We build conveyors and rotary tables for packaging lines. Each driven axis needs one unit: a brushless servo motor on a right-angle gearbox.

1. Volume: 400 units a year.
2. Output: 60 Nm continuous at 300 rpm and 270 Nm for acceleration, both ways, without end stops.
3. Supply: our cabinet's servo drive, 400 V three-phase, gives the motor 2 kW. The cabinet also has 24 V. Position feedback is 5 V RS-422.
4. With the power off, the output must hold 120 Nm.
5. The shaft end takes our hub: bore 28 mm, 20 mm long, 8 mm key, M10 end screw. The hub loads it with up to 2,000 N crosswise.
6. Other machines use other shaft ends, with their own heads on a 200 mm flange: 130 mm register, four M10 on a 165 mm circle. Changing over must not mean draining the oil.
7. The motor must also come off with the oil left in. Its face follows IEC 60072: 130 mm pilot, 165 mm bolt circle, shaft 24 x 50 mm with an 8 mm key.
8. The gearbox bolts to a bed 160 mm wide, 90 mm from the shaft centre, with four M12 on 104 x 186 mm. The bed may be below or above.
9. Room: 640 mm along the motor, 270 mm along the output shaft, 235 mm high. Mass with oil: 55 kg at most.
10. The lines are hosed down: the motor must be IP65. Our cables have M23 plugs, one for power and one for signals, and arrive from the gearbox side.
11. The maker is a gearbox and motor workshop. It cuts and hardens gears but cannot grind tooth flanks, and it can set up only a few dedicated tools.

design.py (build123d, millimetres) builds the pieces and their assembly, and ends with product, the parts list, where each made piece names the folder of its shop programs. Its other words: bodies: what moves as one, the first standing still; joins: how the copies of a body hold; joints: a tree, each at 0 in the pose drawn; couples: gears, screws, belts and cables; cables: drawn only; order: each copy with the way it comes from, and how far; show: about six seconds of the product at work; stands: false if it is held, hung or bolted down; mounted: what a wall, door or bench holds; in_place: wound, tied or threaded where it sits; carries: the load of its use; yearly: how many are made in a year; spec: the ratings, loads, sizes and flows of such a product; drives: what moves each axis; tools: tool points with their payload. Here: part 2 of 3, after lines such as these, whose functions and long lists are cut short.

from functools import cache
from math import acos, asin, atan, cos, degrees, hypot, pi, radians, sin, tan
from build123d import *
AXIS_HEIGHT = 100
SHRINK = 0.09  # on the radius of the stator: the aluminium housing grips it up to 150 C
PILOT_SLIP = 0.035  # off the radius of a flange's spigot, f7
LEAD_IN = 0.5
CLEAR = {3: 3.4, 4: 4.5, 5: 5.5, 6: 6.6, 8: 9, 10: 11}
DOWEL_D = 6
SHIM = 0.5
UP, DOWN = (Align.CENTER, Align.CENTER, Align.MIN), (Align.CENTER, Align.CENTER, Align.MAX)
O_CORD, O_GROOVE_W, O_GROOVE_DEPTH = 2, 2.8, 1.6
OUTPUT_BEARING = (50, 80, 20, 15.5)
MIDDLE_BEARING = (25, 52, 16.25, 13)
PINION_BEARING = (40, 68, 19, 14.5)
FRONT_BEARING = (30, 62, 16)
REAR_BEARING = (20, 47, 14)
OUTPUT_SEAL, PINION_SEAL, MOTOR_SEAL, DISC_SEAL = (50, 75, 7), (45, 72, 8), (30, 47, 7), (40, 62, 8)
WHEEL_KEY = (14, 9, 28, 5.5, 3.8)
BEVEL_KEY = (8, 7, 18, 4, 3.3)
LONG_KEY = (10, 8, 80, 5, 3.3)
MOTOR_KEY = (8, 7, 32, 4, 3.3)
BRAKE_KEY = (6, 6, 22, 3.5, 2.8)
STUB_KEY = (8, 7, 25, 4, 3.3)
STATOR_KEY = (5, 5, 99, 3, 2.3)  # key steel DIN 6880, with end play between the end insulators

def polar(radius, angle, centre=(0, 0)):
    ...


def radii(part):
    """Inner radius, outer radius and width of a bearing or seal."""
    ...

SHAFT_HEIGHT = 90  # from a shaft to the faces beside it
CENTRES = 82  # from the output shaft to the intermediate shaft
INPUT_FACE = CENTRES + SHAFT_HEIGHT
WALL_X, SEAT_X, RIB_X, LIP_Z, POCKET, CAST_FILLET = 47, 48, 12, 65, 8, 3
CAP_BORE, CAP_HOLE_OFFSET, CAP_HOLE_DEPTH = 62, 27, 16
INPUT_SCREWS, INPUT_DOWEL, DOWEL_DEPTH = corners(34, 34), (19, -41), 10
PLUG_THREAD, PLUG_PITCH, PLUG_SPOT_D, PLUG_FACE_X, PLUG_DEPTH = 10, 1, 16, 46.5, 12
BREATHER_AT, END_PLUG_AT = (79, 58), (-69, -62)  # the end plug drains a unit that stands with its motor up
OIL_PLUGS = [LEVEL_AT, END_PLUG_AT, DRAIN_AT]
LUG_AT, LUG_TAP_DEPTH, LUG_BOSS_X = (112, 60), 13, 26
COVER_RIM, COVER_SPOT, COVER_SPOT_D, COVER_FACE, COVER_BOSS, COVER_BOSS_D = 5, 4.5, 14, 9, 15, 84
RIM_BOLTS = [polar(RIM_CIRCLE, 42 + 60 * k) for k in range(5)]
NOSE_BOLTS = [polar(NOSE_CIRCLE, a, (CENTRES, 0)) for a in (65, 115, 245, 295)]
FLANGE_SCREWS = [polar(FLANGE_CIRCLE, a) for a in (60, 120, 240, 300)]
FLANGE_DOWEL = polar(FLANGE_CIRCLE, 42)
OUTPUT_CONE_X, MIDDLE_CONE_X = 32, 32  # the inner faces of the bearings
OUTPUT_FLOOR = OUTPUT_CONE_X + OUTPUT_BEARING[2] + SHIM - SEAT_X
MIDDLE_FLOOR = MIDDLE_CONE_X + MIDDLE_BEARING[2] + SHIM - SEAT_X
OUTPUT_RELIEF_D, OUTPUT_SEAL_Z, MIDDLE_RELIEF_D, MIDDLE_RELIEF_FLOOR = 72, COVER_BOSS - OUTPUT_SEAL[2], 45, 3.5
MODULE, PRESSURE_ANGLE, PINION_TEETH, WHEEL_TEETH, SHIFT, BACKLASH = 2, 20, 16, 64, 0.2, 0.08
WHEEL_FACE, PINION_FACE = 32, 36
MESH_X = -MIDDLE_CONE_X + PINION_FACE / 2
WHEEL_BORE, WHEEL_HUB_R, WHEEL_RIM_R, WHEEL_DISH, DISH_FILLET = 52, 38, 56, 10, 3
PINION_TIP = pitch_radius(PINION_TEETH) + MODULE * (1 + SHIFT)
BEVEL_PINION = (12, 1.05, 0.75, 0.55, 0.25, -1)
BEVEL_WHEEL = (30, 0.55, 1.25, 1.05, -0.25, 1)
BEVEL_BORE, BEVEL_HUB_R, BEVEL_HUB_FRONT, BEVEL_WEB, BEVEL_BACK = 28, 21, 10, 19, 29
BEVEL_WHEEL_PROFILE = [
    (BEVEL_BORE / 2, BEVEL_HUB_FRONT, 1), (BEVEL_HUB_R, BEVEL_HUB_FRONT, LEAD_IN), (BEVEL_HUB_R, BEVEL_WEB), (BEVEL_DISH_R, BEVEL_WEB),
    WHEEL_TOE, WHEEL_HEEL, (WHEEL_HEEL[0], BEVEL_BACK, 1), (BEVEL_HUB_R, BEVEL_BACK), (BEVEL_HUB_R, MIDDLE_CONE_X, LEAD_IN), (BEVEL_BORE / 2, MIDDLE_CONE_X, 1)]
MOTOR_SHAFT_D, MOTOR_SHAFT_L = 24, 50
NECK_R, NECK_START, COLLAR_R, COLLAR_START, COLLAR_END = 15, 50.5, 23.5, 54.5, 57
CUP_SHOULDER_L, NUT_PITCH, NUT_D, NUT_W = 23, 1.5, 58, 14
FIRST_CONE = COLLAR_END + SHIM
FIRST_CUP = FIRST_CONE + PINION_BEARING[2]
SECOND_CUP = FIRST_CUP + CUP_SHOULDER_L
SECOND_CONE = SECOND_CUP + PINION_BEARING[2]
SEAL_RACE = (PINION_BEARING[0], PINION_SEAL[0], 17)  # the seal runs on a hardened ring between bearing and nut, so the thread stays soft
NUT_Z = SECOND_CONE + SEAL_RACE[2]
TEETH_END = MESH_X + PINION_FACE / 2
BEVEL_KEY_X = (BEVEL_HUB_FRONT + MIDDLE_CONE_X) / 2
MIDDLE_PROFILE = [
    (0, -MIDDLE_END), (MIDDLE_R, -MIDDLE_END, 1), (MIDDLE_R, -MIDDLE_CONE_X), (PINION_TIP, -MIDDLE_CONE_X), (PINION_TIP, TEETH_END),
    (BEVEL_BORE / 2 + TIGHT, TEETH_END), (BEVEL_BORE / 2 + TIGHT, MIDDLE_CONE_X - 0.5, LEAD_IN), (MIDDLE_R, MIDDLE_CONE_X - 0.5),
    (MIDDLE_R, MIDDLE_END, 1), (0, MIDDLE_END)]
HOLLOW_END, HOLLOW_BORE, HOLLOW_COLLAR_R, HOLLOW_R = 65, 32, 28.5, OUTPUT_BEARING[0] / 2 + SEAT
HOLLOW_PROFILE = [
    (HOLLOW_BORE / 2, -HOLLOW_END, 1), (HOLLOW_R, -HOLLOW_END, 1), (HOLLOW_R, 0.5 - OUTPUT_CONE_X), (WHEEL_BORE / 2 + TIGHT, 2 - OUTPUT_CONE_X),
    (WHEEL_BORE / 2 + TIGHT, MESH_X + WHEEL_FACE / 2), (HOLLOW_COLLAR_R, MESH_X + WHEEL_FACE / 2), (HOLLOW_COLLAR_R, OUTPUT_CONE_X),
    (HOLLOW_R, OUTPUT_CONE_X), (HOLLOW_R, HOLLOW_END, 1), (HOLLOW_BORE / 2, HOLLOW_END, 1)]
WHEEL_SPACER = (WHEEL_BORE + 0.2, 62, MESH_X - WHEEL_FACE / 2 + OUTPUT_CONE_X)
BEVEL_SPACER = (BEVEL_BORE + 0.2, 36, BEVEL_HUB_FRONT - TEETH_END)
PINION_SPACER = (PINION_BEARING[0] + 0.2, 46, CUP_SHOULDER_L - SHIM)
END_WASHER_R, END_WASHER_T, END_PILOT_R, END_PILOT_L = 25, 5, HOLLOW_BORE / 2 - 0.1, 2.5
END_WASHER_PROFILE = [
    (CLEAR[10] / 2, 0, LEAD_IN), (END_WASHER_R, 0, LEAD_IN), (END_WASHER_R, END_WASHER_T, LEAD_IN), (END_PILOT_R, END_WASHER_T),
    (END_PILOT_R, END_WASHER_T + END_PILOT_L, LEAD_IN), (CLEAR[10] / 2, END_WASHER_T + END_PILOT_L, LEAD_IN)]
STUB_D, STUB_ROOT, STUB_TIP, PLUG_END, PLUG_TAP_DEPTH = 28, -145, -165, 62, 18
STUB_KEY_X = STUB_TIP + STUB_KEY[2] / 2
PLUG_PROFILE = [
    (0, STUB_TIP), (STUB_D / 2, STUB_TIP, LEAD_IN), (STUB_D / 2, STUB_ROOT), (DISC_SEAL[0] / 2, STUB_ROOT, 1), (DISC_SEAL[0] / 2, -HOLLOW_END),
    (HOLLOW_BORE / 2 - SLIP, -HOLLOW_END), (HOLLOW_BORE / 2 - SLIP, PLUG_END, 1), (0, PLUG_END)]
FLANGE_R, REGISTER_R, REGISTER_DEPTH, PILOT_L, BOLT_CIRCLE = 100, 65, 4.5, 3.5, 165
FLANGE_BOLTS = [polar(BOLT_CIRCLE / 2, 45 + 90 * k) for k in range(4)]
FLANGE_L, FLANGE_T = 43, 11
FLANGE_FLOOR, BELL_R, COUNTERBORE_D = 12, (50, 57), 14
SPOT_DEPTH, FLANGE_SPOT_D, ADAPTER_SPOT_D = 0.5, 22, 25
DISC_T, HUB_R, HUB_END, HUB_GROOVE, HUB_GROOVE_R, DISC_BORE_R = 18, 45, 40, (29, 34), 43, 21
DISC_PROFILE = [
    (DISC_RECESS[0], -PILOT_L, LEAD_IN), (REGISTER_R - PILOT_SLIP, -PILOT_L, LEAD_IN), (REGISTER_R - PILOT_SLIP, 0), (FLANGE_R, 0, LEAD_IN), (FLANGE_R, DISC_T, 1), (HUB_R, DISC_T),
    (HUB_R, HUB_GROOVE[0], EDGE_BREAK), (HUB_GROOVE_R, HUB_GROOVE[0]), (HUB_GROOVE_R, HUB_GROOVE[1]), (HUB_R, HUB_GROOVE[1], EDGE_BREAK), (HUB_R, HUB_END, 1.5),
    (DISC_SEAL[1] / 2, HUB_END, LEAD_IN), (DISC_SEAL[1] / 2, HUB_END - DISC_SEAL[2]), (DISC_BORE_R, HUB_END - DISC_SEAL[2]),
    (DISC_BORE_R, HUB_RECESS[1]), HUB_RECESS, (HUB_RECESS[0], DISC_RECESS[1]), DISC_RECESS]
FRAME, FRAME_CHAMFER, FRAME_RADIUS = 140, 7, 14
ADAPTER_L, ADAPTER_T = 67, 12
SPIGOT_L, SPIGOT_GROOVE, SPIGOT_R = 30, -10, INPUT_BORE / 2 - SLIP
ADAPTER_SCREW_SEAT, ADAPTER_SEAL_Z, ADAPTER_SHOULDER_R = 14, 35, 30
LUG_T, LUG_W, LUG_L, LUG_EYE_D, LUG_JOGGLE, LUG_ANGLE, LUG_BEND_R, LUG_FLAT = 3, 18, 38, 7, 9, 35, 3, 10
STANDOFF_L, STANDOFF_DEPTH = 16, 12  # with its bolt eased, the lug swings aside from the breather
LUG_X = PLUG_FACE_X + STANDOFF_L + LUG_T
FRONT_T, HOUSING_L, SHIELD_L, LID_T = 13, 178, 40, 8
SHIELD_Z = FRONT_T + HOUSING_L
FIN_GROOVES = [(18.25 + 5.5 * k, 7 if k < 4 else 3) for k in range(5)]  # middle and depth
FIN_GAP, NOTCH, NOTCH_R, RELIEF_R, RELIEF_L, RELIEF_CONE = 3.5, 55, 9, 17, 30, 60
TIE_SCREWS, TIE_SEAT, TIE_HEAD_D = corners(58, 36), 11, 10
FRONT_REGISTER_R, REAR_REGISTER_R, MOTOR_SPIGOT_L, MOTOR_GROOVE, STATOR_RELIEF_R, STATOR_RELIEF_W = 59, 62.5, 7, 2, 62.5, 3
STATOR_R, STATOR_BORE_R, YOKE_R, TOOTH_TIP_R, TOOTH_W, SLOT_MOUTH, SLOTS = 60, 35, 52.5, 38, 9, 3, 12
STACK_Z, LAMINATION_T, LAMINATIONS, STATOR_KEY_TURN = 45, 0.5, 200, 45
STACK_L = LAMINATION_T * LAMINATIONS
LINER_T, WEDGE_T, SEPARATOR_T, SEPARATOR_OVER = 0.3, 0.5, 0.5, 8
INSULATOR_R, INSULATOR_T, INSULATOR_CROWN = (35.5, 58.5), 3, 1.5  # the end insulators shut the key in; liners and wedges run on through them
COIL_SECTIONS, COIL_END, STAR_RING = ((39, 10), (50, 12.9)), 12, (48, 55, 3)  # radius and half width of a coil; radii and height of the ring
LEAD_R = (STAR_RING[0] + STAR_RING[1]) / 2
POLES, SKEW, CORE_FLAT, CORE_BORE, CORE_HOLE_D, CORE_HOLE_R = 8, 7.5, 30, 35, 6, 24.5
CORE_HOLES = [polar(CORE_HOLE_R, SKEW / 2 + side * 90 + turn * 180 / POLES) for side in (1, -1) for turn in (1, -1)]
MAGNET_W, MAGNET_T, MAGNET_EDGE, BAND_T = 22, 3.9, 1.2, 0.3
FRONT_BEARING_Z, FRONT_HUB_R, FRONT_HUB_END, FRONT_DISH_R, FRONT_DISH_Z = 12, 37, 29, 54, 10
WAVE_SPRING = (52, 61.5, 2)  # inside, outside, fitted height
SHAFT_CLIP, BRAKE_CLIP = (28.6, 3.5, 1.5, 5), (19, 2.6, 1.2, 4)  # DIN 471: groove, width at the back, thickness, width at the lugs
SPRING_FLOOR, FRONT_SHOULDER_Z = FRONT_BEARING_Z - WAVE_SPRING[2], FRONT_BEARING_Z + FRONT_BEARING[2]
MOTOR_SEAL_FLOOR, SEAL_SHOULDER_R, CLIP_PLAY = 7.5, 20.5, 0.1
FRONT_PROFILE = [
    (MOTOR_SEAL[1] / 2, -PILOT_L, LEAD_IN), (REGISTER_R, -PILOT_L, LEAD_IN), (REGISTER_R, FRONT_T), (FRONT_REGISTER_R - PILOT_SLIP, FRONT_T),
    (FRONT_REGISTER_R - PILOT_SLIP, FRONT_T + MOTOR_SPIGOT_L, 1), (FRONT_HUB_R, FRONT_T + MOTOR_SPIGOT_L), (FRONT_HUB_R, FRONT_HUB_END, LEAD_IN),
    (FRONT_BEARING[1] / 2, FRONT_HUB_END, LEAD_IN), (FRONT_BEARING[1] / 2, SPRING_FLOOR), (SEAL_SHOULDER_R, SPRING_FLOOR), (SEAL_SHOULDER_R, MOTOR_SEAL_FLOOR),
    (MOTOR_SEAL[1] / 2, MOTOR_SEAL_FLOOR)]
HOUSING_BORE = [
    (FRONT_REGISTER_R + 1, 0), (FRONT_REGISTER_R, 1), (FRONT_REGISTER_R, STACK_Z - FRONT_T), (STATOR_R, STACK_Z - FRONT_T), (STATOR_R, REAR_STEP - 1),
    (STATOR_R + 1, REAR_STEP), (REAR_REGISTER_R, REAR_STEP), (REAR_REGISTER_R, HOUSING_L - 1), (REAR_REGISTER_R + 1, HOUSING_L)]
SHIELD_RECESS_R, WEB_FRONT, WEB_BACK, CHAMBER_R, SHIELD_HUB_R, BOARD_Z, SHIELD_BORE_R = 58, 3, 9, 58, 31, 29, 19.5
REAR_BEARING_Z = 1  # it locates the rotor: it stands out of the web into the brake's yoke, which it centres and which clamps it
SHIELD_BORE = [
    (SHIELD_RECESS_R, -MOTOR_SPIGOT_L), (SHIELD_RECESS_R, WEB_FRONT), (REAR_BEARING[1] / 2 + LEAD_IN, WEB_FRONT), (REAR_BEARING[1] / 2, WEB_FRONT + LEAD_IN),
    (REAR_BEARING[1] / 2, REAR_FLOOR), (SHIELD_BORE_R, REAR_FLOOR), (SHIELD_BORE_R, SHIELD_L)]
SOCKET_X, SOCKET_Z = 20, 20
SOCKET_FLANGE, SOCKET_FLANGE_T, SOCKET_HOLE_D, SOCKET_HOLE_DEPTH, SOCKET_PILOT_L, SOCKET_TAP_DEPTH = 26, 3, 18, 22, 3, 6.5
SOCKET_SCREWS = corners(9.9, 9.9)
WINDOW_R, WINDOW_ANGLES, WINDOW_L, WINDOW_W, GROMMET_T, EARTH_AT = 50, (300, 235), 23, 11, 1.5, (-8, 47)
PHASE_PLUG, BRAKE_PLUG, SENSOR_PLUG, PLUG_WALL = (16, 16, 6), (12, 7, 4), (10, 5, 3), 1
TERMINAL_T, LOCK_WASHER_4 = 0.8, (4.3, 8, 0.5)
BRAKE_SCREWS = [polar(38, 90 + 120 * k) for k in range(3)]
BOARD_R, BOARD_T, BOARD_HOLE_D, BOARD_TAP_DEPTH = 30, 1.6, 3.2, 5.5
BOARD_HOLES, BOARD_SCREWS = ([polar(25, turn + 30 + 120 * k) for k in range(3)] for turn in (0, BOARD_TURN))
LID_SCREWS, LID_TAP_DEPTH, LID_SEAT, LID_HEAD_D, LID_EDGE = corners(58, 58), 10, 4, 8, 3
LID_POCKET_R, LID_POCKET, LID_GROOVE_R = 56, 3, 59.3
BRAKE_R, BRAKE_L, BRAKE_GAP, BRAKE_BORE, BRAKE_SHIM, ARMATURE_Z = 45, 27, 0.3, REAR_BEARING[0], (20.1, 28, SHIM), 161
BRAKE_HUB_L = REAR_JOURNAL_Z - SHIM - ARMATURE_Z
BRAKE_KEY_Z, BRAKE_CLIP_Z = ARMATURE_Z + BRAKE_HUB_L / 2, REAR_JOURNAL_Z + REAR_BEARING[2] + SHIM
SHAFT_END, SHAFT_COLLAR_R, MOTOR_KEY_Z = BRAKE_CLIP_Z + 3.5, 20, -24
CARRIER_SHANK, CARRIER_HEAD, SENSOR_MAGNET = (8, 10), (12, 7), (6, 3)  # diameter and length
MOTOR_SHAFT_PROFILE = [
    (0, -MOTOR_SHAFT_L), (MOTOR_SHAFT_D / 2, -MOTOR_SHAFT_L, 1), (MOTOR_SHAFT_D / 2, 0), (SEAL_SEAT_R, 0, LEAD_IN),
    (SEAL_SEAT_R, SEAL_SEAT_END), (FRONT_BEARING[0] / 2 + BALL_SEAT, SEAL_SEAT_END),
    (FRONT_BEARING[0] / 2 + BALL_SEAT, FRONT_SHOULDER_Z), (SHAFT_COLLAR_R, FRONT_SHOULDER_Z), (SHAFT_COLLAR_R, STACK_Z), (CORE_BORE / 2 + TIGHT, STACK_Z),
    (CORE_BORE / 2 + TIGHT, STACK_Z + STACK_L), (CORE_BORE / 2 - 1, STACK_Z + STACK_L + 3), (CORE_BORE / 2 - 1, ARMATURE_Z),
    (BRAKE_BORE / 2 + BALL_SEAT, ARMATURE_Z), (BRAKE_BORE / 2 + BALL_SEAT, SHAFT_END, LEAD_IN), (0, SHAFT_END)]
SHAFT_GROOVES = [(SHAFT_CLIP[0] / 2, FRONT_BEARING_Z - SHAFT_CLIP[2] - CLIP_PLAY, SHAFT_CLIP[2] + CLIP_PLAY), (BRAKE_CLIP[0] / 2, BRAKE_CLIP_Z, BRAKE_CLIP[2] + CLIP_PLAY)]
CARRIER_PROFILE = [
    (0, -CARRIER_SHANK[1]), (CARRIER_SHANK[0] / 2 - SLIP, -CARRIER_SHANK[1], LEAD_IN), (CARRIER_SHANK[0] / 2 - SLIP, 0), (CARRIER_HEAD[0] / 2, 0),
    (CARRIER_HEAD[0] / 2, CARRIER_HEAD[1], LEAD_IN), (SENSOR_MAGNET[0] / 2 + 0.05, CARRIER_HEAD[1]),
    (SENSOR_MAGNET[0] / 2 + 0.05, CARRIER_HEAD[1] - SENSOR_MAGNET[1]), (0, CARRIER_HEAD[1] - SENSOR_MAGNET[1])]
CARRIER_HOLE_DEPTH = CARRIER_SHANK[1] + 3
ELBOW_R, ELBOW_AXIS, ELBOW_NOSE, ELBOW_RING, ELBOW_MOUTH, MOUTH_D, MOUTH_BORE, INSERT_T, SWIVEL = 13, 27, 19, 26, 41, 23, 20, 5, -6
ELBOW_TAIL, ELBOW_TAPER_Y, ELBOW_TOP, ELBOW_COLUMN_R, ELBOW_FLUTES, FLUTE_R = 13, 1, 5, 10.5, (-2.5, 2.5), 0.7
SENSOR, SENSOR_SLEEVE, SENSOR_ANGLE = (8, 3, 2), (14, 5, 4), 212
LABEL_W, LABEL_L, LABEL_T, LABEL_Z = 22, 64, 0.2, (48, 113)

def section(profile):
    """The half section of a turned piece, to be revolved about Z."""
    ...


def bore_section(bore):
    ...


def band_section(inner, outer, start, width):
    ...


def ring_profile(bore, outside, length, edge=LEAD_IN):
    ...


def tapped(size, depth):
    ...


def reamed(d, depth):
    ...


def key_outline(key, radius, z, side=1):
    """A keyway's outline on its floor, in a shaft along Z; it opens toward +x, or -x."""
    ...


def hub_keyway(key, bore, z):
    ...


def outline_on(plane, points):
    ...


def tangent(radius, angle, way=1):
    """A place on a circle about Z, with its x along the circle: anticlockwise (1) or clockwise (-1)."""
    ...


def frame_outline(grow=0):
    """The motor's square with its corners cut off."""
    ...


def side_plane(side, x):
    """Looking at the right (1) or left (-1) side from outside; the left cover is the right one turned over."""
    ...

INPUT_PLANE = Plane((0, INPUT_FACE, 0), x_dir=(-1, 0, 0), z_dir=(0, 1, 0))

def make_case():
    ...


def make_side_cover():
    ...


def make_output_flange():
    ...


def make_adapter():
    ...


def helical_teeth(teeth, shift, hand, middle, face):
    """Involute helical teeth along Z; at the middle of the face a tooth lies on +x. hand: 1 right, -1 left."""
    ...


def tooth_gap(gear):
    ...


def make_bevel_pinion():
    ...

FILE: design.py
def make_bevel_wheel():
    with BuildPart() as wheel:
        revolve(section(BEVEL_WHEEL_PROFILE), Axis.Z)
        extrude(hub_keyway(BEVEL_KEY, BEVEL_BORE, 0), MIDDLE_CONE_X, mode=Mode.SUBTRACT)
        with PolarLocations(0, BEVEL_WHEEL[0]):
            add(tooth_gap(BEVEL_WHEEL), mode=Mode.SUBTRACT)
    return wheel.part


def make_intermediate_shaft():
    with BuildPart() as shaft:
        revolve(section(MIDDLE_PROFILE), Axis.Z)
        revolve(band_section(0, PINION_TIP + 1, -MIDDLE_CONE_X, PINION_FACE), Axis.Z, mode=Mode.SUBTRACT)
        add(helical_teeth(PINION_TEETH, SHIFT, 1, MESH_X, PINION_FACE))
        extrude(key_outline(BEVEL_KEY, BEVEL_BORE / 2, BEVEL_KEY_X), 10, mode=Mode.SUBTRACT)
    return shaft.part


def make_output_wheel():
    with BuildSketch(Plane.XZ) as dishes:
        with Locations([((WHEEL_HUB_R + WHEEL_RIM_R) / 2, side * WHEEL_FACE / 2) for side in (1, -1)]):
            RectangleRounded(WHEEL_RIM_R - WHEEL_HUB_R, 2 * WHEEL_DISH, DISH_FILLET)
    r, half = WHEEL_BORE / 2, WHEEL_FACE / 2
    with BuildPart() as hollows:
        revolve(bore_section([(r + 1, -half), (r, 1 - half), (r, half - 1), (r + 1, half)]), Axis.Z)
        extrude(hub_keyway(WHEEL_KEY, WHEEL_BORE, -half), WHEEL_FACE)
        revolve(dishes.sketch, Axis.Z)
    with BuildPart() as wheel:
        add(helical_teeth(WHEEL_TEETH, -SHIFT, -1, 0, WHEEL_FACE))
        add(hollows.part, mode=Mode.SUBTRACT)
    return wheel.part


# ================================================================ turned pieces of the reducer
def turned(profile):
    with BuildPart() as piece:
        revolve(section(profile), Axis.Z)
    return piece.part


def make_hollow_shaft():
    with BuildPart() as shaft:
        revolve(section(HOLLOW_PROFILE), Axis.Z)
        extrude(hub_keyway(LONG_KEY, HOLLOW_BORE, -HOLLOW_END), 2 * HOLLOW_END, mode=Mode.SUBTRACT)
        extrude(key_outline(WHEEL_KEY, WHEEL_BORE / 2, MESH_X, -1), 10, mode=Mode.SUBTRACT)
    return shaft.part


def make_plug_in_shaft():
    with BuildPart() as shaft:
        revolve(section(PLUG_PROFILE), Axis.Z)
        extrude(key_outline(LONG_KEY, HOLLOW_BORE / 2, 0), 10, mode=Mode.SUBTRACT)
        for z in (STUB_KEY_X, STUB_TIP):  # open at the tip
            extrude(key_outline(STUB_KEY, STUB_D / 2, z), 12, mode=Mode.SUBTRACT)
        with Locations(Plane.XY.offset(PLUG_END), Plane((0, 0, STUB_TIP), z_dir=(0, 0, -1))):  # the thread in the stub draws the host's hub against the collar
            add(tapped(10, PLUG_TAP_DEPTH), mode=Mode.SUBTRACT)
    return shaft.part


def make_adapter_disc():
    with BuildPart() as disc:
        revolve(section(DISC_PROFILE), Axis.Z)
        with Locations(*FLANGE_BOLTS):
            Hole(5)
    return disc.part


def make_wheel_spacer():
    return turned(ring_profile(*WHEEL_SPACER))


def make_bevel_spacer():
    return turned(ring_profile(*BEVEL_SPACER))


def make_pinion_spacer():
    return turned(ring_profile(*PINION_SPACER))


def make_end_washer():
    return turned(END_WASHER_PROFILE)


LUG_MIDDLE_R = LUG_BEND_R + LUG_T / 2
LUG_SLOPE = (LUG_JOGGLE - 2 * LUG_MIDDLE_R * (1 - cos(radians(LUG_ANGLE)))) / sin(radians(LUG_ANGLE))
LUG_LANDING = LUG_FLAT + 2 * LUG_MIDDLE_R * sin(radians(LUG_ANGLE)) + LUG_SLOPE * cos(radians(LUG_ANGLE))


def make_lug():
    with BuildPart() as lug:
        with BuildSketch(Plane.XZ):
            with BuildLine() as middle:
                foot = Line((-LUG_W, LUG_T / 2), (LUG_FLAT, LUG_T / 2))
                rise = JernArc(foot @ 1, foot % 1, LUG_MIDDLE_R, LUG_ANGLE)
                slope = PolarLine(rise @ 1, LUG_SLOPE, LUG_ANGLE)
                level = JernArc(slope @ 1, slope % 1, LUG_MIDDLE_R, -LUG_ANGLE)
                PolarLine(level @ 1, LUG_L, 0)
            make_face(middle.wire().offset_2d(LUG_T / 2).edges())
        extrude(amount=LUG_W, both=True)
        with BuildSketch(), Locations((LUG_L / 2, 0)):
            SlotCenterToCenter(LUG_L, LUG_W)
        extrude(amount=20, mode=Mode.INTERSECT)
        Hole(CLEAR[8] / 2, 20)
        with Locations((LUG_L, 0)):
            Hole(LUG_EYE_D / 2, 20)
    return lug.part


# ================================================================ motor
def housing_outline():
    """The extruded section: five grooves each side of a label strip on every face, and notched corners for the bolts."""
    with BuildSketch() as outline:
        Rectangle(FRAME, FRAME)
        with PolarLocations(0, 4):
            with Locations((NOTCH, NOTCH)):
                Rectangle(FRAME / 2, FRAME / 2, align=Align.MIN, mode=Mode.SUBTRACT)
            with Locations(FLANGE_BOLTS[0]):
                Circle(NOTCH_R, mode=Mode.SUBTRACT)
            for middle, depth in FIN_GROOVES:
                with Locations((middle, FRAME / 2), (-middle, FRAME / 2)):
                    RectangleRounded(FIN_GAP, 2 * depth, 1, mode=Mode.SUBTRACT)
        with Locations(*TIE_SCREWS):
            Circle(CLEAR[5] / 2, mode=Mode.SUBTRACT)
    return outline.sketch


def make_motor_housing():
    with BuildPart() as housing:
        extrude(housing_outline(), HOUSING_L)
        revolve(bore_section(HOUSING_BORE), Axis.Z, mode=Mode.SUBTRACT)
        revolve(band_section(0, STATOR_RELIEF_R, STACK_Z - FRONT_T, STATOR_RELIEF_W), Axis.Z, mode=Mode.SUBTRACT)
        keyway = hub_keyway(STATOR_KEY, 2 * STATOR_R, STACK_Z - FRONT_T).rotate(Axis.Z, STATOR_KEY_TURN)
        extrude(keyway, HOUSING_L, mode=Mode.SUBTRACT)
        run_out = (RELIEF_R - NOTCH_R + 1) / tan(radians(RELIEF_CONE / 2))
        with Locations(*FLANGE_BOLTS):
            add(turned([(0, 0), (RELIEF_R, 0), (RELIEF_R, RELIEF_L), (NOTCH_R - 1, RELIEF_L + run_out), (0, RELIEF_L + run_out)]), mode=Mode.SUBTRACT)
    return housing.part


def make_front_flange():
    with BuildPart() as flange:
        extrude(frame_outline(), FRONT_T)
        Hole(REGISTER_R - 10, FRONT_T)
        revolve(section(FRONT_PROFILE), Axis.Z)
        revolve(band_section(FRONT_HUB_R, FRONT_DISH_R, FRONT_DISH_Z, FRONT_HUB_END), Axis.Z, mode=Mode.SUBTRACT)
        revolve(band_section(FRONT_REGISTER_R - O_GROOVE_DEPTH, FRONT_REGISTER_R, FRONT_T + MOTOR_GROOVE, O_GROOVE_W), Axis.Z, mode=Mode.SUBTRACT)
        with Locations(*FLANGE_BOLTS):
            Hole(CLEAR[10] / 2)
        with Locations(*TIE_SCREWS):
            Hole(5 / 2)
    return flange.part


WINDOWS = [tangent(WINDOW_R, angle) for angle in WINDOW_ANGLES]


def make_rear_shield():
    with BuildPart() as shield:
        with BuildSketch():
            RectangleRounded(FRAME, FRAME, FRAME_RADIUS)
        extrude(amount=SHIELD_L)
        revolve(section([(0, 0), (REAR_REGISTER_R - PILOT_SLIP, 0), (REAR_REGISTER_R - PILOT_SLIP, -MOTOR_SPIGOT_L, 1), (0, -MOTOR_SPIGOT_L)]), Axis.Z)
        revolve(band_section(REAR_REGISTER_R - O_GROOVE_DEPTH, REAR_REGISTER_R, -MOTOR_GROOVE - O_GROOVE_W, O_GROOVE_W), Axis.Z, mode=Mode.SUBTRACT)
        revolve(bore_section(SHIELD_BORE), Axis.Z, mode=Mode.SUBTRACT)
        revolve(bore_section([(CHAMBER_R, BOARD_Z), (CHAMBER_R, SHIELD_L)]), Axis.Z, mode=Mode.SUBTRACT)
        revolve(band_section(SHIELD_HUB_R, CHAMBER_R, WEB_BACK, SHIELD_L), Axis.Z, mode=Mode.SUBTRACT)
        with Locations((0, 0, SHIELD_L)):
            with Locations(*TIE_SCREWS):
                CounterBoreHole(CLEAR[5] / 2, TIE_HEAD_D / 2, SHIELD_L - TIE_SEAT, SHIELD_L)
            with Locations(*LID_SCREWS):
                add(tapped(4, LID_TAP_DEPTH), mode=Mode.SUBTRACT)
        with Locations((0, 0, BOARD_Z)), Locations(*BOARD_SCREWS):
            add(tapped(3, BOARD_TAP_DEPTH), mode=Mode.SUBTRACT)
        with BuildSketch(Plane.XY.offset(WEB_FRONT)), Locations(*WINDOWS):
            SlotOverall(WINDOW_L, WINDOW_W)
        extrude(amount=WEB_BACK - WEB_FRONT, mode=Mode.SUBTRACT)
        with Locations((0, 0, WEB_BACK)):
            with Locations(*BRAKE_SCREWS):
                Hole(CLEAR[5] / 2, WEB_BACK - WEB_FRONT)
            with Locations(EARTH_AT):
                Hole(4 / 2, WEB_BACK - WEB_FRONT)
        with Locations(Plane((0, FRAME / 2, SOCKET_Z), x_dir=(1, 0, 0), z_dir=(0, 1, 0))), Locations((SOCKET_X, 0), (-SOCKET_X, 0)):
            Hole(SOCKET_HOLE_D / 2, SOCKET_HOLE_DEPTH)
            with Locations(*SOCKET_SCREWS):
                add(tapped(3, SOCKET_TAP_DEPTH), mode=Mode.SUBTRACT)
    return shield.part


def make_rear_lid():
    with BuildPart() as lid:
        with BuildSketch():
            RectangleRounded(FRAME, FRAME, FRAME_RADIUS)
        extrude(amount=LID_T)
        fillet(lid.edges().group_by(Axis.Z)[-1], LID_EDGE)
        Hole(LID_POCKET_R, LID_POCKET)
        revolve(band_section(LID_GROOVE_R, LID_GROOVE_R + O_GROOVE_W, 0, O_GROOVE_DEPTH), Axis.Z, mode=Mode.SUBTRACT)
        with Locations((0, 0, LID_T)), Locations(*LID_SCREWS):
            CounterBoreHole(CLEAR[4] / 2, LID_HEAD_D / 2, LID_T - LID_SEAT, LID_T)
    return lid.part


def slot_outline(inset=0):
    """The stator slot on +x, between two parallel-sided teeth."""
    with BuildSketch() as slot:
        Circle(YOKE_R - inset)
        Circle(TOOTH_TIP_R + inset, mode=Mode.SUBTRACT)
        apex = (TOOTH_W / 2 + inset) / sin(pi / SLOTS)
        Polygon((apex, 0), polar(STATOR_R, -180 / SLOTS, (apex, 0)), polar(STATOR_R, 180 / SLOTS, (apex, 0)), align=None, mode=Mode.INTERSECT)
    return slot.sketch


def toothed_ring(inner, outer):
    """The stator's twelve slots, open to the bore."""
    with BuildSketch() as ring:
        Circle(outer)
        Circle(inner, mode=Mode.SUBTRACT)
        with PolarLocations(0, SLOTS):
            add(slot_outline(), mode=Mode.SUBTRACT)
        with PolarLocations(TOOTH_TIP_R, SLOTS):
            Rectangle(2 * (TOOTH_TIP_R - STATOR_BORE_R + 1), SLOT_MOUTH, mode=Mode.SUBTRACT)
    return ring.sketch


def make_stator_lamination():
    with BuildPart() as lamination:
        with BuildSketch():
            add(toothed_ring(STATOR_BORE_R, STATOR_R + SHRINK))
            with PolarLocations(STATOR_R, 1, STATOR_KEY_TURN):
                Rectangle(2 * STATOR_KEY[3], STATOR_KEY[0], mode=Mode.SUBTRACT)
        extrude(amount=LAMINATION_T)
    return lamination.part


def make_end_insulator():
    """It covers an end of the stack, and a round crown on each tooth carries the end turns."""
    with BuildPart() as crown:
        with BuildSketch(Plane.YZ.offset(TOOTH_TIP_R)), Locations((0, INSULATOR_T)):
            SlotOverall(TOOTH_W, 2 * INSULATOR_CROWN)
        extrude(amount=YOKE_R - TOOTH_TIP_R)
    with BuildPart() as insulator:
        extrude(toothed_ring(*INSULATOR_R), INSULATOR_T)
        with PolarLocations(0, SLOTS, 180 / SLOTS):
            add(crown.part)
    return insulator.part

def make_motor_shaft():
    with BuildPart() as shaft:
        revolve(section(MOTOR_SHAFT_PROFILE), Axis.Z)
        for r, start, width in SHAFT_GROOVES:
            revolve(band_section(r, SHAFT_COLLAR_R, start, width), Axis.Z, mode=Mode.SUBTRACT)
        extrude(key_outline(MOTOR_KEY, MOTOR_SHAFT_D / 2, MOTOR_KEY_Z), 10, mode=Mode.SUBTRACT)
        extrude(key_outline(LONG_KEY, CORE_BORE / 2, STACK_Z + STACK_L / 2), 10, mode=Mode.SUBTRACT)
        extrude(key_outline(BRAKE_KEY, BRAKE_BORE / 2, BRAKE_KEY_Z), 10, mode=Mode.SUBTRACT)
        with Locations((0, 0, SHAFT_END)):
            add(reamed(CARRIER_SHANK[0], CARRIER_HOLE_DEPTH), mode=Mode.SUBTRACT)
    return shaft.part


def make_rotor_core():
    """Its flats lie half the skew from its keyway; the second core is turned over."""
    r, length = CORE_BORE / 2, STACK_L / 2
    with BuildPart() as core:
        with BuildSketch():
            RegularPolygon(CORE_FLAT, POLES, major_radius=False, rotation=180 / POLES + SKEW / 2)
            with Locations(*CORE_HOLES):
                Circle(CORE_HOLE_D / 2, mode=Mode.SUBTRACT)
        extrude(amount=length)
        revolve(bore_section([(r + LEAD_IN, 0), (r, LEAD_IN), (r, length - LEAD_IN), (r + LEAD_IN, length)]), Axis.Z, mode=Mode.SUBTRACT)
        extrude(hub_keyway(LONG_KEY, CORE_BORE, 0), length, mode=Mode.SUBTRACT)
    return core.part


def make_magnet_carrier():
    return turned(CARRIER_PROFILE)


def make_encoder_board():
    with BuildPart() as board:
        with BuildSketch():
            Circle(BOARD_R)
            with Locations(*BOARD_HOLES):
                Circle(BOARD_HOLE_D / 2, mode=Mode.SUBTRACT)
        extrude(amount=BOARD_T)
    return board.part


# ================================================================ bought pieces
SOCKET_HEADS = {3: (5.5, 2.5), 4: (7, 3), 5: (8.5, 4), 8: (13, 6)}
HEXAGONS = {6: (10, 4), 8: (13, 5.3), 10: (16, 6.4)}


def make_ring(bore, outside, thick):
    with BuildPart() as ring:
        revolve(band_section(bore / 2, outside / 2, 0, thick), Axis.Z)
    return ring.part


def make_split_ring(bore, outside, thick):
    """A spring washer."""
    with BuildPart() as ring:
        add(make_ring(bore, outside, thick))
        Box(outside, bore / 6, thick, align=(Align.MIN, Align.CENTER, Align.MIN), mode=Mode.SUBTRACT)
    return ring.part


def make_circlip(groove, back, thick, lug):
    """It tapers from its back toward its two lugs."""
    with BuildPart() as clip:
        with BuildSketch():
            with Locations((-back / 3, 0)):
                Circle(groove / 2 + 2 * back / 3)
            with PolarLocations(groove / 2 + lug / 2, 2, -15, 60):
                RectangleRounded(lug, lug, lug / 4)
                Circle(1, mode=Mode.SUBTRACT)
            Circle(groove / 2, mode=Mode.SUBTRACT)
            Rectangle(groove, groove / 8, align=(Align.MIN, Align.CENTER), mode=Mode.SUBTRACT)
        extrude(amount=thick)
    return clip.part


def shank(d, length):
    return section([(0, 0), (d / 2, 0), (d / 2, -length, 0.12 * min(d, 5)), (0, -length)])


def hexagon(flats, height):
    with BuildPart() as head:
        with BuildSketch():
            RegularPolygon(flats / 2, 6, major_radius=False)
        extrude(amount=height)
        edge = flats / 20
        revolve(bore_section([(flats / 2 - 0.05, 0), (0.6 * flats, edge * 1.3), (0.6 * flats, height - edge * 1.3), (flats / 2 - 0.05, height)]), Axis.Z, mode=Mode.INTERSECT)
    return head.part


def make_cap_screw(d, length):
    head, key = SOCKET_HEADS[d]
    with BuildPart() as screw:
        revolve(shank(d, length), Axis.Z)
        revolve(section([(0, 0), (head / 2, 0), (head / 2, d, d / 10), (0, d)]), Axis.Z)
        with BuildSketch(Plane.XY.offset(d)):
            RegularPolygon(key / 2, 6, major_radius=False)
        extrude(amount=-0.55 * d, mode=Mode.SUBTRACT)
    return screw.part


def make_hex_bolt(d, length):
    with BuildPart() as bolt:
        revolve(shank(d, length), Axis.Z)
        add(hexagon(*HEXAGONS[d]))
    return bolt.part


def make_nut(d, height):
    with BuildPart() as nut:
        add(hexagon(HEXAGONS[d][0], height))
        Hole(d / 2)
    return nut.part


def make_standoff():
    with BuildPart() as standoff:
        revolve(shank(8, 12), Axis.Z)
        Cylinder(5.5, STANDOFF_L - 8, align=UP)
        with Locations((0, 0, STANDOFF_L - 8)):
            add(hexagon(HEXAGONS[8][0], 8))
        with Locations((0, 0, STANDOFF_L)):
            Hole(8 / 2, STANDOFF_DEPTH)
    return standoff.part


def make_dowel():
    return turned([(0, 0), (DOWEL_D / 2, 0, 0.6), (DOWEL_D / 2, 14, 0.6), (0, 14)])


def make_key(key):
    with BuildPart() as piece:
        with BuildSketch():
            SlotOverall(key[2], key[0])
        extrude(amount=key[1])
    return piece.part


def make_stub_key():
    """Form AB: square at one end."""
    with BuildPart() as key:
        add(make_key(STUB_KEY))
        Box(STUB_KEY[2] / 2, STUB_KEY[0], STUB_KEY[1], align=(Align.MAX, Align.CENTER, Align.MIN))
    return key.part


def make_stator_key():
    with BuildPart() as key:
        Box(STATOR_KEY[2], STATOR_KEY[0], STATOR_KEY[1], align=UP)
    return key.part


def make_o_ring(bore):
    with BuildPart() as ring:
        Torus((bore + O_CORD) / 2, O_CORD / 2)
    return ring.part


def make_lip_seal(seal):
    """Its back lies on z = width, its lip looks toward z = 0."""
    r, outer, width = radii(seal)
    return turned([(outer - 1.8, 0), (outer, 0, 0.4), (outer, width, 0.4), (r + 0.5, width), (r + 0.5, width / 2), (r, 2.2), (r, 1.6), (r + 1, 0.8), (r + 2.8, 0.8),
                   (r + 2.8, width - 2), (outer - 1.8, width - 2)])


def make_sealing_cap():
    """The rubber coat of the cap, which has no rim and lies flush with the foot face."""
    r = CAP_BORE / 2
    return turned([(0, 0), (r + 0.17, 0, LEAD_IN), (r + 0.17, -8, LEAD_IN), (r - 1, -8), (r - 1, -1), (0, -1)])


def make_cap_cup():
    """The steel cup in it."""
    r = CAP_BORE / 2 - 1
    return turned([(0, -1), (r, -1), (r, -8), (r - 1, -8), (r - 1, -2), (0, -2)])


def make_screw_plug():
    with BuildPart() as plug:
        revolve(shank(PLUG_THREAD, 8), Axis.Z)
        revolve(section([(0, 0), (7, 0), (7, 4.5, 0.8), (0, 4.5)]), Axis.Z)
        with BuildSketch(Plane.XY.offset(4.5)):
            RegularPolygon(2.5, 6, major_radius=False)
        extrude(amount=-5, mode=Mode.SUBTRACT)
    return plug.part


def make_breather():
    with BuildPart() as breather:
        add(make_screw_plug())
        Hole(1, 10)
    return breather.part


def make_lock_nut():
    """Its collar holds a polyamide ring that locks it; a socket takes its four slots from the open end."""
    with BuildPart() as nut:
        revolve(section([(PINION_BEARING[0] / 2, 0), (25, 0), (NUT_D / 2, 2.5), (NUT_D / 2, NUT_W - 4, LEAD_IN), (25, NUT_W - 4), (25, NUT_W, 1), (PINION_BEARING[0] / 2, NUT_W)]), Axis.Z)
        with PolarLocations(NUT_D / 2, 4):
            Box(5, 6, NUT_W, align=UP, mode=Mode.SUBTRACT)
    return nut.part


def make_seal_race():
    return turned(ring_profile(*SEAL_RACE, 0.3))


def raceway(bearing, z):
    """The radius of a tapered bearing's outer raceway; z runs from the cone's back to the cup's back."""
    return bearing[1] / 2 - 1.8 - (z - bearing[2] + bearing[3]) * tan(radians(14))


def make_bearing_cup(bearing):
    _, outer, width = radii(bearing)
    front = width - bearing[3]
    return turned([(raceway(bearing, front), front), (outer, front, 0.3), (outer, width, 0.8), (raceway(bearing, width), width)])


def make_bearing_cone(bearing):
    r, outer, width = radii(bearing)
    roller, start, end = 0.2 * (outer - r), width - bearing[3] + 0.5, width - 2.5
    big, small = (Vector(raceway(bearing, z) - (roller + 0.02) * k / cos(radians(14)), 0, z) for z, k in ((start, 1), (end, 0.9)))
    with BuildPart() as cone:
        revolve(section([(r, 0, 0.8), (big.X, 0), (big.X, start - 1), (big.X - roller + 0.5, start - 1), (small.X - roller + 0.5, end + 1), (small.X - roller + 0.5, width), (r, width, 0.5)]), Axis.Z)
        with PolarLocations(0, int(pi * small.X / roller / 1.25)):
            add(Solid.make_cone(roller, 0.9 * roller, (small - big).length, Plane(big, z_dir=small - big)))
    return cone.part


def ball_track(bearing):
    """The radius that the balls run on, and their own."""
    return (bearing[0] + bearing[1]) / 4, 0.145 * (bearing[1] - bearing[0])


def make_inner_ring(bearing):
    """The inner ring with the balls."""
    track, ball = ball_track(bearing)
    with BuildPart() as ring:
        revolve(section(ring_profile(bearing[0], 2 * (track - 0.6 * ball), bearing[2], 0.3)), Axis.Z)
        with Locations((0, 0, bearing[2] / 2)), PolarLocations(track, 9):
            Sphere(ball)
    return ring.part


def make_outer_ring(bearing):
    """The outer ring with both seals, which lie below its faces."""
    (track, ball), width = ball_track(bearing), bearing[2]
    with BuildPart() as ring:
        revolve(section(ring_profile(2 * (track + 0.6 * ball), bearing[1], width, 0.3)), Axis.Z)
        for z in (0.5, width - 1.5):
            revolve(band_section(track - 0.6 * ball + 0.1, track + 0.7 * ball, z, 1), Axis.Z)
        with Locations((0, 0, width / 2)):
            Torus(track, ball + 0.03, mode=Mode.SUBTRACT)
    return ring.part


def make_slot_liner():
    """It lines the slot all round, with a lip under each tooth tip."""
    with BuildPart() as liner:
        with BuildSketch():
            add(slot_outline())
            add(slot_outline(LINER_T), mode=Mode.SUBTRACT)
            with Locations((TOOTH_TIP_R, 0)):
                Rectangle(4 * LINER_T, SLOT_MOUTH, mode=Mode.SUBTRACT)
        extrude(amount=STACK_L / 2 + INSULATOR_T, both=True)
    return liner.part


def make_slot_wedge():
    with BuildPart() as wedge:
        with BuildSketch():
            add(slot_outline(LINER_T))
            Circle(TOOTH_TIP_R + LINER_T + WEDGE_T, mode=Mode.INTERSECT)
        extrude(amount=STACK_L / 2 + INSULATOR_T, both=True)
    return wedge.part


def make_phase_separator():
    """It stands between the two coils of a slot, from the wedge to the liner."""
    inner, outer = TOOTH_TIP_R + LINER_T + WEDGE_T, YOKE_R - LINER_T
    with BuildPart() as separator:
        with Locations(((inner + outer) / 2, 0, 0)):
            Box(outer - inner, SEPARATOR_T, STACK_L + 2 * SEPARATOR_OVER)
    return separator.part


def make_winding():
    """Twelve tooth coils about z = 0, joined in star by a laced ring at the rear."""
    with BuildPart() as coil:
        for r, half in COIL_SECTIONS:
            with BuildSketch(Plane.YZ.offset(r)):
                RectangleRounded(2 * half, STACK_L + 2 * COIL_END, 9)
        loft()
        with BuildSketch(Plane.YZ):
            RectangleRounded(TOOTH_W + 2 * LINER_T, STACK_L + 2 * (INSULATOR_T + INSULATOR_CROWN), INSULATOR_CROWN)
        extrude(amount=STATOR_R, mode=Mode.SUBTRACT)
    with BuildPart() as winding:
        with PolarLocations(0, SLOTS, 180 / SLOTS):
            add(coil.part)
        revolve(band_section(STAR_RING[0], STAR_RING[1], STACK_L / 2 + COIL_END - 1, STAR_RING[2] + 1), Axis.Z)
    return winding.part


def make_rotor_magnet():
    with BuildPart() as magnet:
        with BuildSketch():
            with BuildLine():
                Polyline((MAGNET_EDGE, MAGNET_W / 2), (0, MAGNET_W / 2), (0, -MAGNET_W / 2), (MAGNET_EDGE, -MAGNET_W / 2))
                ThreePointArc((MAGNET_EDGE, -MAGNET_W / 2), (MAGNET_T, 0), (MAGNET_EDGE, MAGNET_W / 2))
            make_face()
        extrude(amount=STACK_L / 2 - 1)
    return magnet.part


def make_brake_yoke():
    """Yoke, magnets and coil; its back lies on z = 0, with a recess for the bearing."""
    r, floor = REAR_BEARING[1] / 2, REAR_BEARING_Z - WEB_FRONT
    with BuildPart() as yoke:
        revolve(section([(20, floor), (r, floor), (r, 0, LEAD_IN), (BRAKE_R - 3, 0), (BRAKE_R - 3, -6), (BRAKE_R, -6), (BRAKE_R, -BRAKE_L, LEAD_IN), (39, -BRAKE_L),
                         (39, 1 - BRAKE_L), (27, 1 - BRAKE_L), (27, -BRAKE_L), (20, -BRAKE_L)]), Axis.Z)
        with Locations(*BRAKE_SCREWS):
            Hole(5 / 2, 10)
    return yoke.part


def make_brake_armature():
    face = SHIELD_Z + WEB_FRONT - BRAKE_L - BRAKE_GAP - ARMATURE_Z
    with BuildPart() as armature:
        revolve(section([(BRAKE_BORE / 2, 0, LEAD_IN), (BRAKE_R - 1, 0), (BRAKE_R - 1, face), (19, face), (19, BRAKE_HUB_L - 2),
                         (BRAKE_SHIM[1] / 2, BRAKE_HUB_L - 2), (BRAKE_SHIM[1] / 2, BRAKE_HUB_L), (BRAKE_BORE / 2, BRAKE_HUB_L)]), Axis.Z)
        extrude(hub_keyway(BRAKE_KEY, BRAKE_BORE, 0), BRAKE_HUB_L, mode=Mode.SUBTRACT)
    return armature.part


def make_sensor_magnet():
    return turned([(0, 0), (SENSOR_MAGNET[0] / 2, 0, 0.2), (SENSOR_MAGNET[0] / 2, SENSOR_MAGNET[1], 0.2), (0, SENSOR_MAGNET[1])])


def make_block(length, width, height):
    with BuildPart() as block:
        with BuildSketch():
            RectangleRounded(length, width, min(width / 4, 2))
        extrude(amount=height)
    return block.part


def make_sensor_sleeve():
    """Flattened on the winding, shut at one end, and open toward +x."""
    with BuildPart() as sleeve:
        add(make_block(*SENSOR_SLEEVE))
        with Locations((-SENSOR[0] / 2, 0, SENSOR_SLEEVE[2] / 2)):
            Box(SENSOR_SLEEVE[0], *SENSOR[1:], align=(Align.MIN, Align.CENTER, Align.CENTER), mode=Mode.SUBTRACT)
    return sleeve.part


def make_inner_plug(size):
    """Half of it stands in its socket, toward +x; a rib on one side keys it."""
    length, width, height = size
    with BuildPart() as plug:
        with BuildSketch(Plane.YZ), Locations((0, PLUG_WALL + height / 2)):
            RectangleRounded(width, height, 1)
            with Locations((width / 5, height / 2)):
                Rectangle(1, PLUG_WALL)
        extrude(amount=length / 2, both=True)
    return plug.part


def make_inner_socket(size):
    length, width, height = size
    with BuildPart() as socket:
        Box(length, width + 2 * PLUG_WALL, height + 2 * PLUG_WALL, align=(Align.MIN, Align.CENTER, Align.MIN))
        add(make_inner_plug(size), mode=Mode.SUBTRACT)
    return socket.part


def make_earth_terminal():
    with BuildPart() as terminal:
        with BuildSketch():
            Circle(4)
            Rectangle(4, 13, align=(Align.CENTER, Align.MIN))
            Circle(2.15, mode=Mode.SUBTRACT)
        extrude(amount=TERMINAL_T)
        with Locations(Plane((0, 7, 2.2), z_dir=(0, 1, 0))):
            Cylinder(1.9, 6, align=UP)
    return terminal.part


def make_grommet():
    with BuildPart() as grommet:
        for grow, height in ((0.4, WEB_FRONT - WEB_BACK), (2.5, 1)):
            with BuildSketch():
                SlotOverall(WINDOW_L + grow, WINDOW_W + grow)
                SlotOverall(WINDOW_L - 2 * GROMMET_T, WINDOW_W - 2 * GROMMET_T, mode=Mode.SUBTRACT)
            extrude(amount=height)
    return grommet.part


MOUTH_PLANE = Plane((0, 0, ELBOW_AXIS), x_dir=(1, 0, 0), z_dir=(0, -1, 0))
INSERT_Z = ELBOW_RING + 3


def make_receptacle(swivel=0):
    """The shell of an M23 elbow receptacle: its flange stands on z = 0, and the elbow looks toward -y, turned by swivel."""
    plan = [(ELBOW_R + 1, -ELBOW_MOUTH), (ELBOW_R + 1, ELBOW_TAPER_Y), (ELBOW_TOP, ELBOW_TAIL)]
    with BuildPart() as elbow:
        with BuildSketch(MOUTH_PLANE.offset(-ELBOW_TAIL)):
            RegularPolygon(ELBOW_R, 8, major_radius=False, rotation=180 / 8)
            with PolarLocations(ELBOW_R, 2, 45, 180), Locations([(0, y) for y in ELBOW_FLUTES]):
                Circle(FLUTE_R, mode=Mode.SUBTRACT)
        extrude(amount=ELBOW_TAIL + ELBOW_NOSE)
        extrude(outline_on(Plane.XY, plan + [(-x, y) for x, y in plan[::-1]]), 2 * ELBOW_AXIS, dir=(0, 0, 1), mode=Mode.INTERSECT)
        Cylinder(ELBOW_COLUMN_R, ELBOW_AXIS, align=UP)
        with Locations(MOUTH_PLANE):
            add(turned([(0, ELBOW_NOSE), (ELBOW_R - 1, ELBOW_NOSE), (ELBOW_R - 1, ELBOW_RING - 4), (ELBOW_R, ELBOW_RING - 4, 0.8), (ELBOW_R, ELBOW_RING, 0.8),
                        (MOUTH_D / 2 - 1, ELBOW_RING), (MOUTH_D / 2 - 1, ELBOW_RING + 2), (MOUTH_D / 2, ELBOW_RING + 2),
                        (MOUTH_D / 2, ELBOW_MOUTH, LEAD_IN), (MOUTH_BORE / 2, ELBOW_MOUTH), (MOUTH_BORE / 2, INSERT_Z), (0, INSERT_Z)]))
    with BuildPart() as shell:
        with BuildSketch():
            RectangleRounded(SOCKET_FLANGE, SOCKET_FLANGE, 3)
            with Locations(*SOCKET_SCREWS):
                Circle(CLEAR[3] / 2, mode=Mode.SUBTRACT)
        extrude(amount=SOCKET_FLANGE_T)
        revolve(shank(SOCKET_HOLE_D - 0.2, SOCKET_PILOT_L), Axis.Z)
        add(elbow.part, rotation=(0, 0, swivel))
    return shell.part


def make_insert():
    with BuildPart() as insert:
        Cylinder(MOUTH_BORE / 2, INSERT_T, align=UP)
        with Locations((0, MOUTH_BORE / 2 - 0.9, 0)):  # coding rib
            Box(2, 1.4, INSERT_T + 5, align=UP)
    return insert.part


def make_contact(d):
    return turned([(0, 0), (d / 2, 0), (d / 2, 5.5, d / 4), (0, 5.5)])


# ================================================================ where things stand
ORIGIN = Pos(0, 0, AXIS_HEIGHT)
FLIP = Rot(180, 0, 0)
RATIOS = (-WHEEL_TEETH / PINION_TEETH, -BEVEL_WHEEL[0] / BEVEL_PINION[0])
MIDDLE_TURN = 180 / PINION_TEETH  # brings a gap of the pinion opposite a tooth of the wheel
ROTOR_TURN = MIDDLE_TURN * RATIOS[1]
OUTPUT = ORIGIN * Rot(0, 90, 0)
MIDDLE = ORIGIN * Pos(0, CENTRES, 0) * Rot(0, 90, 0) * Rot(0, 0, MIDDLE_TURN)
RIGHT, LEFT = (ORIGIN * side_plane(side, SEAT_X).location for side in (1, -1))
PLUG_FACE = ORIGIN * side_plane(1, PLUG_FACE_X).location
LUG = ORIGIN * side_plane(1, LUG_X).location * Pos(*LUG_AT)
FLANGE = LEFT * Pos(0, 0, COVER_FACE)
DISC = FLANGE * Pos(0, 0, FLANGE_L)
ADAPTER = ORIGIN * INPUT_PLANE.location
APEX = ADAPTER * Pos(0, 0, -SHAFT_HEIGHT)
PINION = APEX * Rot(0, 0, ROTOR_TURN)
MOTOR = ADAPTER * Pos(0, 0, ADAPTER_L)
ROTOR = MOTOR * Rot(0, 0, ROTOR_TURN)
CORES = [ROTOR * Pos(0, 0, STACK_Z), ROTOR * Pos(0, 0, STACK_Z + STACK_L) * FLIP]
SHIELD = MOTOR * Pos(0, 0, SHIELD_Z)
SOCKET_Y = INPUT_FACE + ADAPTER_L + SHIELD_Z + SOCKET_Z
POWER, SIGNAL = (ORIGIN * Pos(x, SOCKET_Y, FRAME / 2) for x in (-SOCKET_X, SOCKET_X))
INSERT = MOUTH_PLANE.location * Pos(0, 0, INSERT_Z)
POWER_INSERT, SIGNAL_INSERT = POWER * Rot(0, 0, SWIVEL) * INSERT, SIGNAL * INSERT
STATOR = MOTOR * Pos(0, 0, STACK_Z + STACK_L / 2)
SLOT_PLACES = [STATOR * Rot(0, 0, 360 * k / SLOTS) for k in range(SLOTS)]
# On the rear shield: the back of the winding, the sensor on it, and the three inner connectors on the web
LEAD_Z = STACK_Z + STACK_L + COIL_END + STAR_RING[2] - SHIELD_Z
SENSOR_AT = tangent(LEAD_R, SENSOR_ANGLE) * Pos(0, 0, LEAD_Z)
PHASE_PAIR, BRAKE_PAIR, SENSOR_PAIR = (tangent(*place) * Pos(0, 0, WEB_BACK) for place in ((45, 8), (40, 172, -1), (51, 170, -1)))
WASHER_8, WIDE_WASHER_8, WASHER_10, SPRING_WASHER_10 = (8.4, 16, 1.6), (8.4, 24, 2), (10.5, 20, 2), (10.2, 18, 2.2)


def at(z):
    return Pos(0, 0, z)


def spots(frame, points, z=0):
    return [frame * Pos(x, y, z) for x, y in points]


def both_ends(shaft, x):
    return [shaft * at(x), shaft * FLIP * at(x)]


def in_keyway(shaft, key, radius, z, side=1):
    return shaft * Plane((side * (radius - key[3]), 0, z), x_dir=(0, 0, 1), z_dir=(side, 0, 0)).location


def copies(piece, places):
    return [place * piece for place in places]


if __name__ == "__main__":
    pinion_bearings = [PINION * at(FIRST_CONE), PINION * at(SECOND_CONE) * FLIP]
    assembly = Compound(children=[
        ORIGIN * make_case(),  # Case-1
        *copies(make_side_cover(), [RIGHT, LEFT]),  # Side cover
        *copies(make_dowel(), [*(side * Pos(*FLANGE_DOWEL, COVER_FACE - DOWEL_DEPTH) for side in (RIGHT, LEFT)), ADAPTER * Pos(*INPUT_DOWEL, -DOWEL_DEPTH)]),  # Dowel
        *copies(make_hex_bolt(6, 12), spots(RIGHT, RIM_BOLTS, COVER_SPOT) + spots(LEFT, RIM_BOLTS, COVER_SPOT)),  # Rim bolt
        *copies(make_hex_bolt(6, 16), spots(RIGHT, NOSE_BOLTS, COVER_FACE) + spots(LEFT, NOSE_BOLTS, COVER_FACE)),  # Cover bolt
        *copies(make_hex_bolt(8, 12), spots(RIGHT, FLANGE_SCREWS, COVER_FACE)),  # Blanking bolt
        ORIGIN * Pos(0, CENTRES, SHAFT_HEIGHT) * make_sealing_cap(),  # Sealing cap-1
        ORIGIN * Pos(0, CENTRES, SHAFT_HEIGHT) * make_cap_cup(),  # Cap cup-1
        PLUG_FACE * Pos(*BREATHER_AT) * make_breather(),  # Breather-1
        *copies(make_screw_plug(), spots(PLUG_FACE, OIL_PLUGS)),  # Oil plug
        LUG * Rot(0, 180, 0) * make_lug(),  # Lug-1
        PLUG_FACE * Pos(*LUG_AT) * make_standoff(),  # Standoff-1
        LUG * make_hex_bolt(8, 12),  # Lug bolt-1

        OUTPUT * make_hollow_shaft(),  # Hollow shaft-1
        OUTPUT * at(MESH_X) * Rot(0, 0, 180) * make_output_wheel(),  # Output wheel-1
        in_keyway(OUTPUT, WHEEL_KEY, WHEEL_BORE / 2, MESH_X, -1) * make_key(WHEEL_KEY),  # Wheel key-1
        OUTPUT * at(-OUTPUT_CONE_X) * make_wheel_spacer(),  # Wheel spacer-1
        *copies(make_bearing_cone(OUTPUT_BEARING), both_ends(OUTPUT, OUTPUT_CONE_X)),  # Output cone
        *copies(make_bearing_cup(OUTPUT_BEARING), both_ends(OUTPUT, OUTPUT_CONE_X)),  # Output cup
        *copies(make_ring(OUTPUT_RELIEF_D, 79.8, SHIM), [side * at(OUTPUT_FLOOR - SHIM) for side in (RIGHT, LEFT)]),  # Output shim
        *copies(make_lip_seal(OUTPUT_SEAL), [side * at(OUTPUT_SEAL_Z) for side in (RIGHT, LEFT)]),  # Output seal
        OUTPUT * make_plug_in_shaft(),  # Plug-in shaft-1
        in_keyway(OUTPUT, LONG_KEY, HOLLOW_BORE / 2, 0) * make_key(LONG_KEY),  # Long key-1
        in_keyway(OUTPUT, STUB_KEY, STUB_D / 2, STUB_KEY_X) * make_stub_key(),  # Stub key-1
        OUTPUT * at(HOLLOW_END + END_WASHER_T) * FLIP * make_end_washer(),  # End washer-1
        OUTPUT * at(HOLLOW_END + END_WASHER_T) * make_split_ring(*SPRING_WASHER_10),  # Spring washer-1
        OUTPUT * at(HOLLOW_END + END_WASHER_T + SPRING_WASHER_10[2]) * make_hex_bolt(10, 25),  # Black bolt-1

        FLANGE * make_output_flange(),  # Output flange-1
        *copies(make_cap_screw(8, 25), spots(FLANGE, FLANGE_SCREWS, FLANGE_FLOOR)),  # Flange screw
        DISC * make_adapter_disc(),  # Adapter disc-1
        DISC * at(HUB_END - DISC_SEAL[2]) * make_lip_seal(DISC_SEAL),  # Disc seal-1
        *copies(make_ring(*WASHER_10), spots(DISC * FLIP, FLANGE_BOLTS, FLANGE_T - SPOT_DEPTH)),  # Disc washer
        *copies(make_split_ring(*SPRING_WASHER_10), spots(DISC * FLIP, FLANGE_BOLTS, FLANGE_T - SPOT_DEPTH + WASHER_10[2])),  # Spring washer
        *copies(make_hex_bolt(10, 25), spots(DISC * FLIP, FLANGE_BOLTS, FLANGE_T - SPOT_DEPTH + WASHER_10[2] + SPRING_WASHER_10[2])),  # Black bolt

        MIDDLE * make_intermediate_shaft(),  # Intermediate shaft-1
        MIDDLE * at(TEETH_END) * make_bevel_spacer(),  # Bevel spacer-1
        in_keyway(MIDDLE, BEVEL_KEY, BEVEL_BORE / 2, BEVEL_KEY_X) * make_key(BEVEL_KEY),  # Short key-1
        MIDDLE * make_bevel_wheel(),  # Bevel wheel-1
        *copies(make_bearing_cone(MIDDLE_BEARING), both_ends(MIDDLE, MIDDLE_CONE_X)),  # Intermediate cone
        *copies(make_bearing_cup(MIDDLE_BEARING), both_ends(MIDDLE, MIDDLE_CONE_X)),  # Intermediate cup
        *copies(make_ring(MIDDLE_RELIEF_D, 51.8, SHIM), [side * Pos(CENTRES, 0, MIDDLE_FLOOR - SHIM) for side in (RIGHT, LEFT)]),  # Intermediate shim

        ADAPTER * make_adapter(),  # Adapter-1
        ADAPTER * at(SPIGOT_GROOVE + O_GROOVE_W / 2) * make_o_ring(77),  # Adapter O-ring-1
        *copies(make_cap_screw(8, 30), spots(ADAPTER, INPUT_SCREWS, ADAPTER_SCREW_SEAT)),  # Adapter screw
        PINION * make_bevel_pinion(),  # Bevel pinion-1
        PINION * at(COLLAR_END) * make_ring(40.1, 50, SHIM),  # Pinion shim-1
        *copies(make_bearing_cone(PINION_BEARING), pinion_bearings),  # Pinion cone
        *copies(make_bearing_cup(PINION_BEARING), pinion_bearings),  # Pinion cup
        PINION * at(FIRST_CUP) * make_pinion_spacer(),  # Pinion spacer-1
        PINION * at(SECOND_CUP - SHIM) * make_ring(40.1, PINION_SPACER[1], SHIM),  # Preload shim-1
        PINION * at(SECOND_CONE) * make_seal_race(),  # Seal race-1
        PINION * at(NUT_Z) * make_lock_nut(),  # Lock nut-1
        ADAPTER * at(ADAPTER_SEAL_Z) * make_lip_seal(PINION_SEAL),  # Pinion seal-1

        MOTOR * make_front_flange(),  # Front flange-1
        MOTOR * at(MOTOR_SEAL_FLOOR - MOTOR_SEAL[2]) * make_lip_seal(MOTOR_SEAL),  # Motor seal-1
        MOTOR * at(SPRING_FLOOR) * make_ring(*WAVE_SPRING),  # Wave spring-1
        MOTOR * at(FRONT_BEARING_Z) * make_outer_ring(FRONT_BEARING),  # Front outer ring-1
        ROTOR * at(FRONT_BEARING_Z) * make_inner_ring(FRONT_BEARING),  # Front inner ring-1
        ROTOR * at(FRONT_BEARING_Z - SHAFT_CLIP[2]) * make_circlip(*SHAFT_CLIP),  # Shaft circlip-1
        MOTOR * at(FRONT_T + MOTOR_GROOVE + O_GROOVE_W / 2) * make_o_ring(115),  # Front O-ring-1
        MOTOR * at(FRONT_T) * make_motor_housing(),  # Motor housing-1
        *copies(make_block(LABEL_W, LABEL_L, LABEL_T), [MOTOR * Pos(0, FRAME / 2, z) * Rot(-90, 0, 0) for z in LABEL_Z]),  # Rating label
        *copies(make_stator_lamination(), [MOTOR * at(STACK_Z + k * LAMINATION_T) for k in range(LAMINATIONS)]),  # Stator lamination
        in_keyway(STATOR * Rot(0, 0, STATOR_KEY_TURN), STATOR_KEY, STATOR_R, 0) * make_stator_key(),  # Stator key-1
        *copies(make_end_insulator(), both_ends(STATOR, STACK_L / 2)),  # End insulator
        *copies(make_slot_liner(), SLOT_PLACES),  # Slot liner
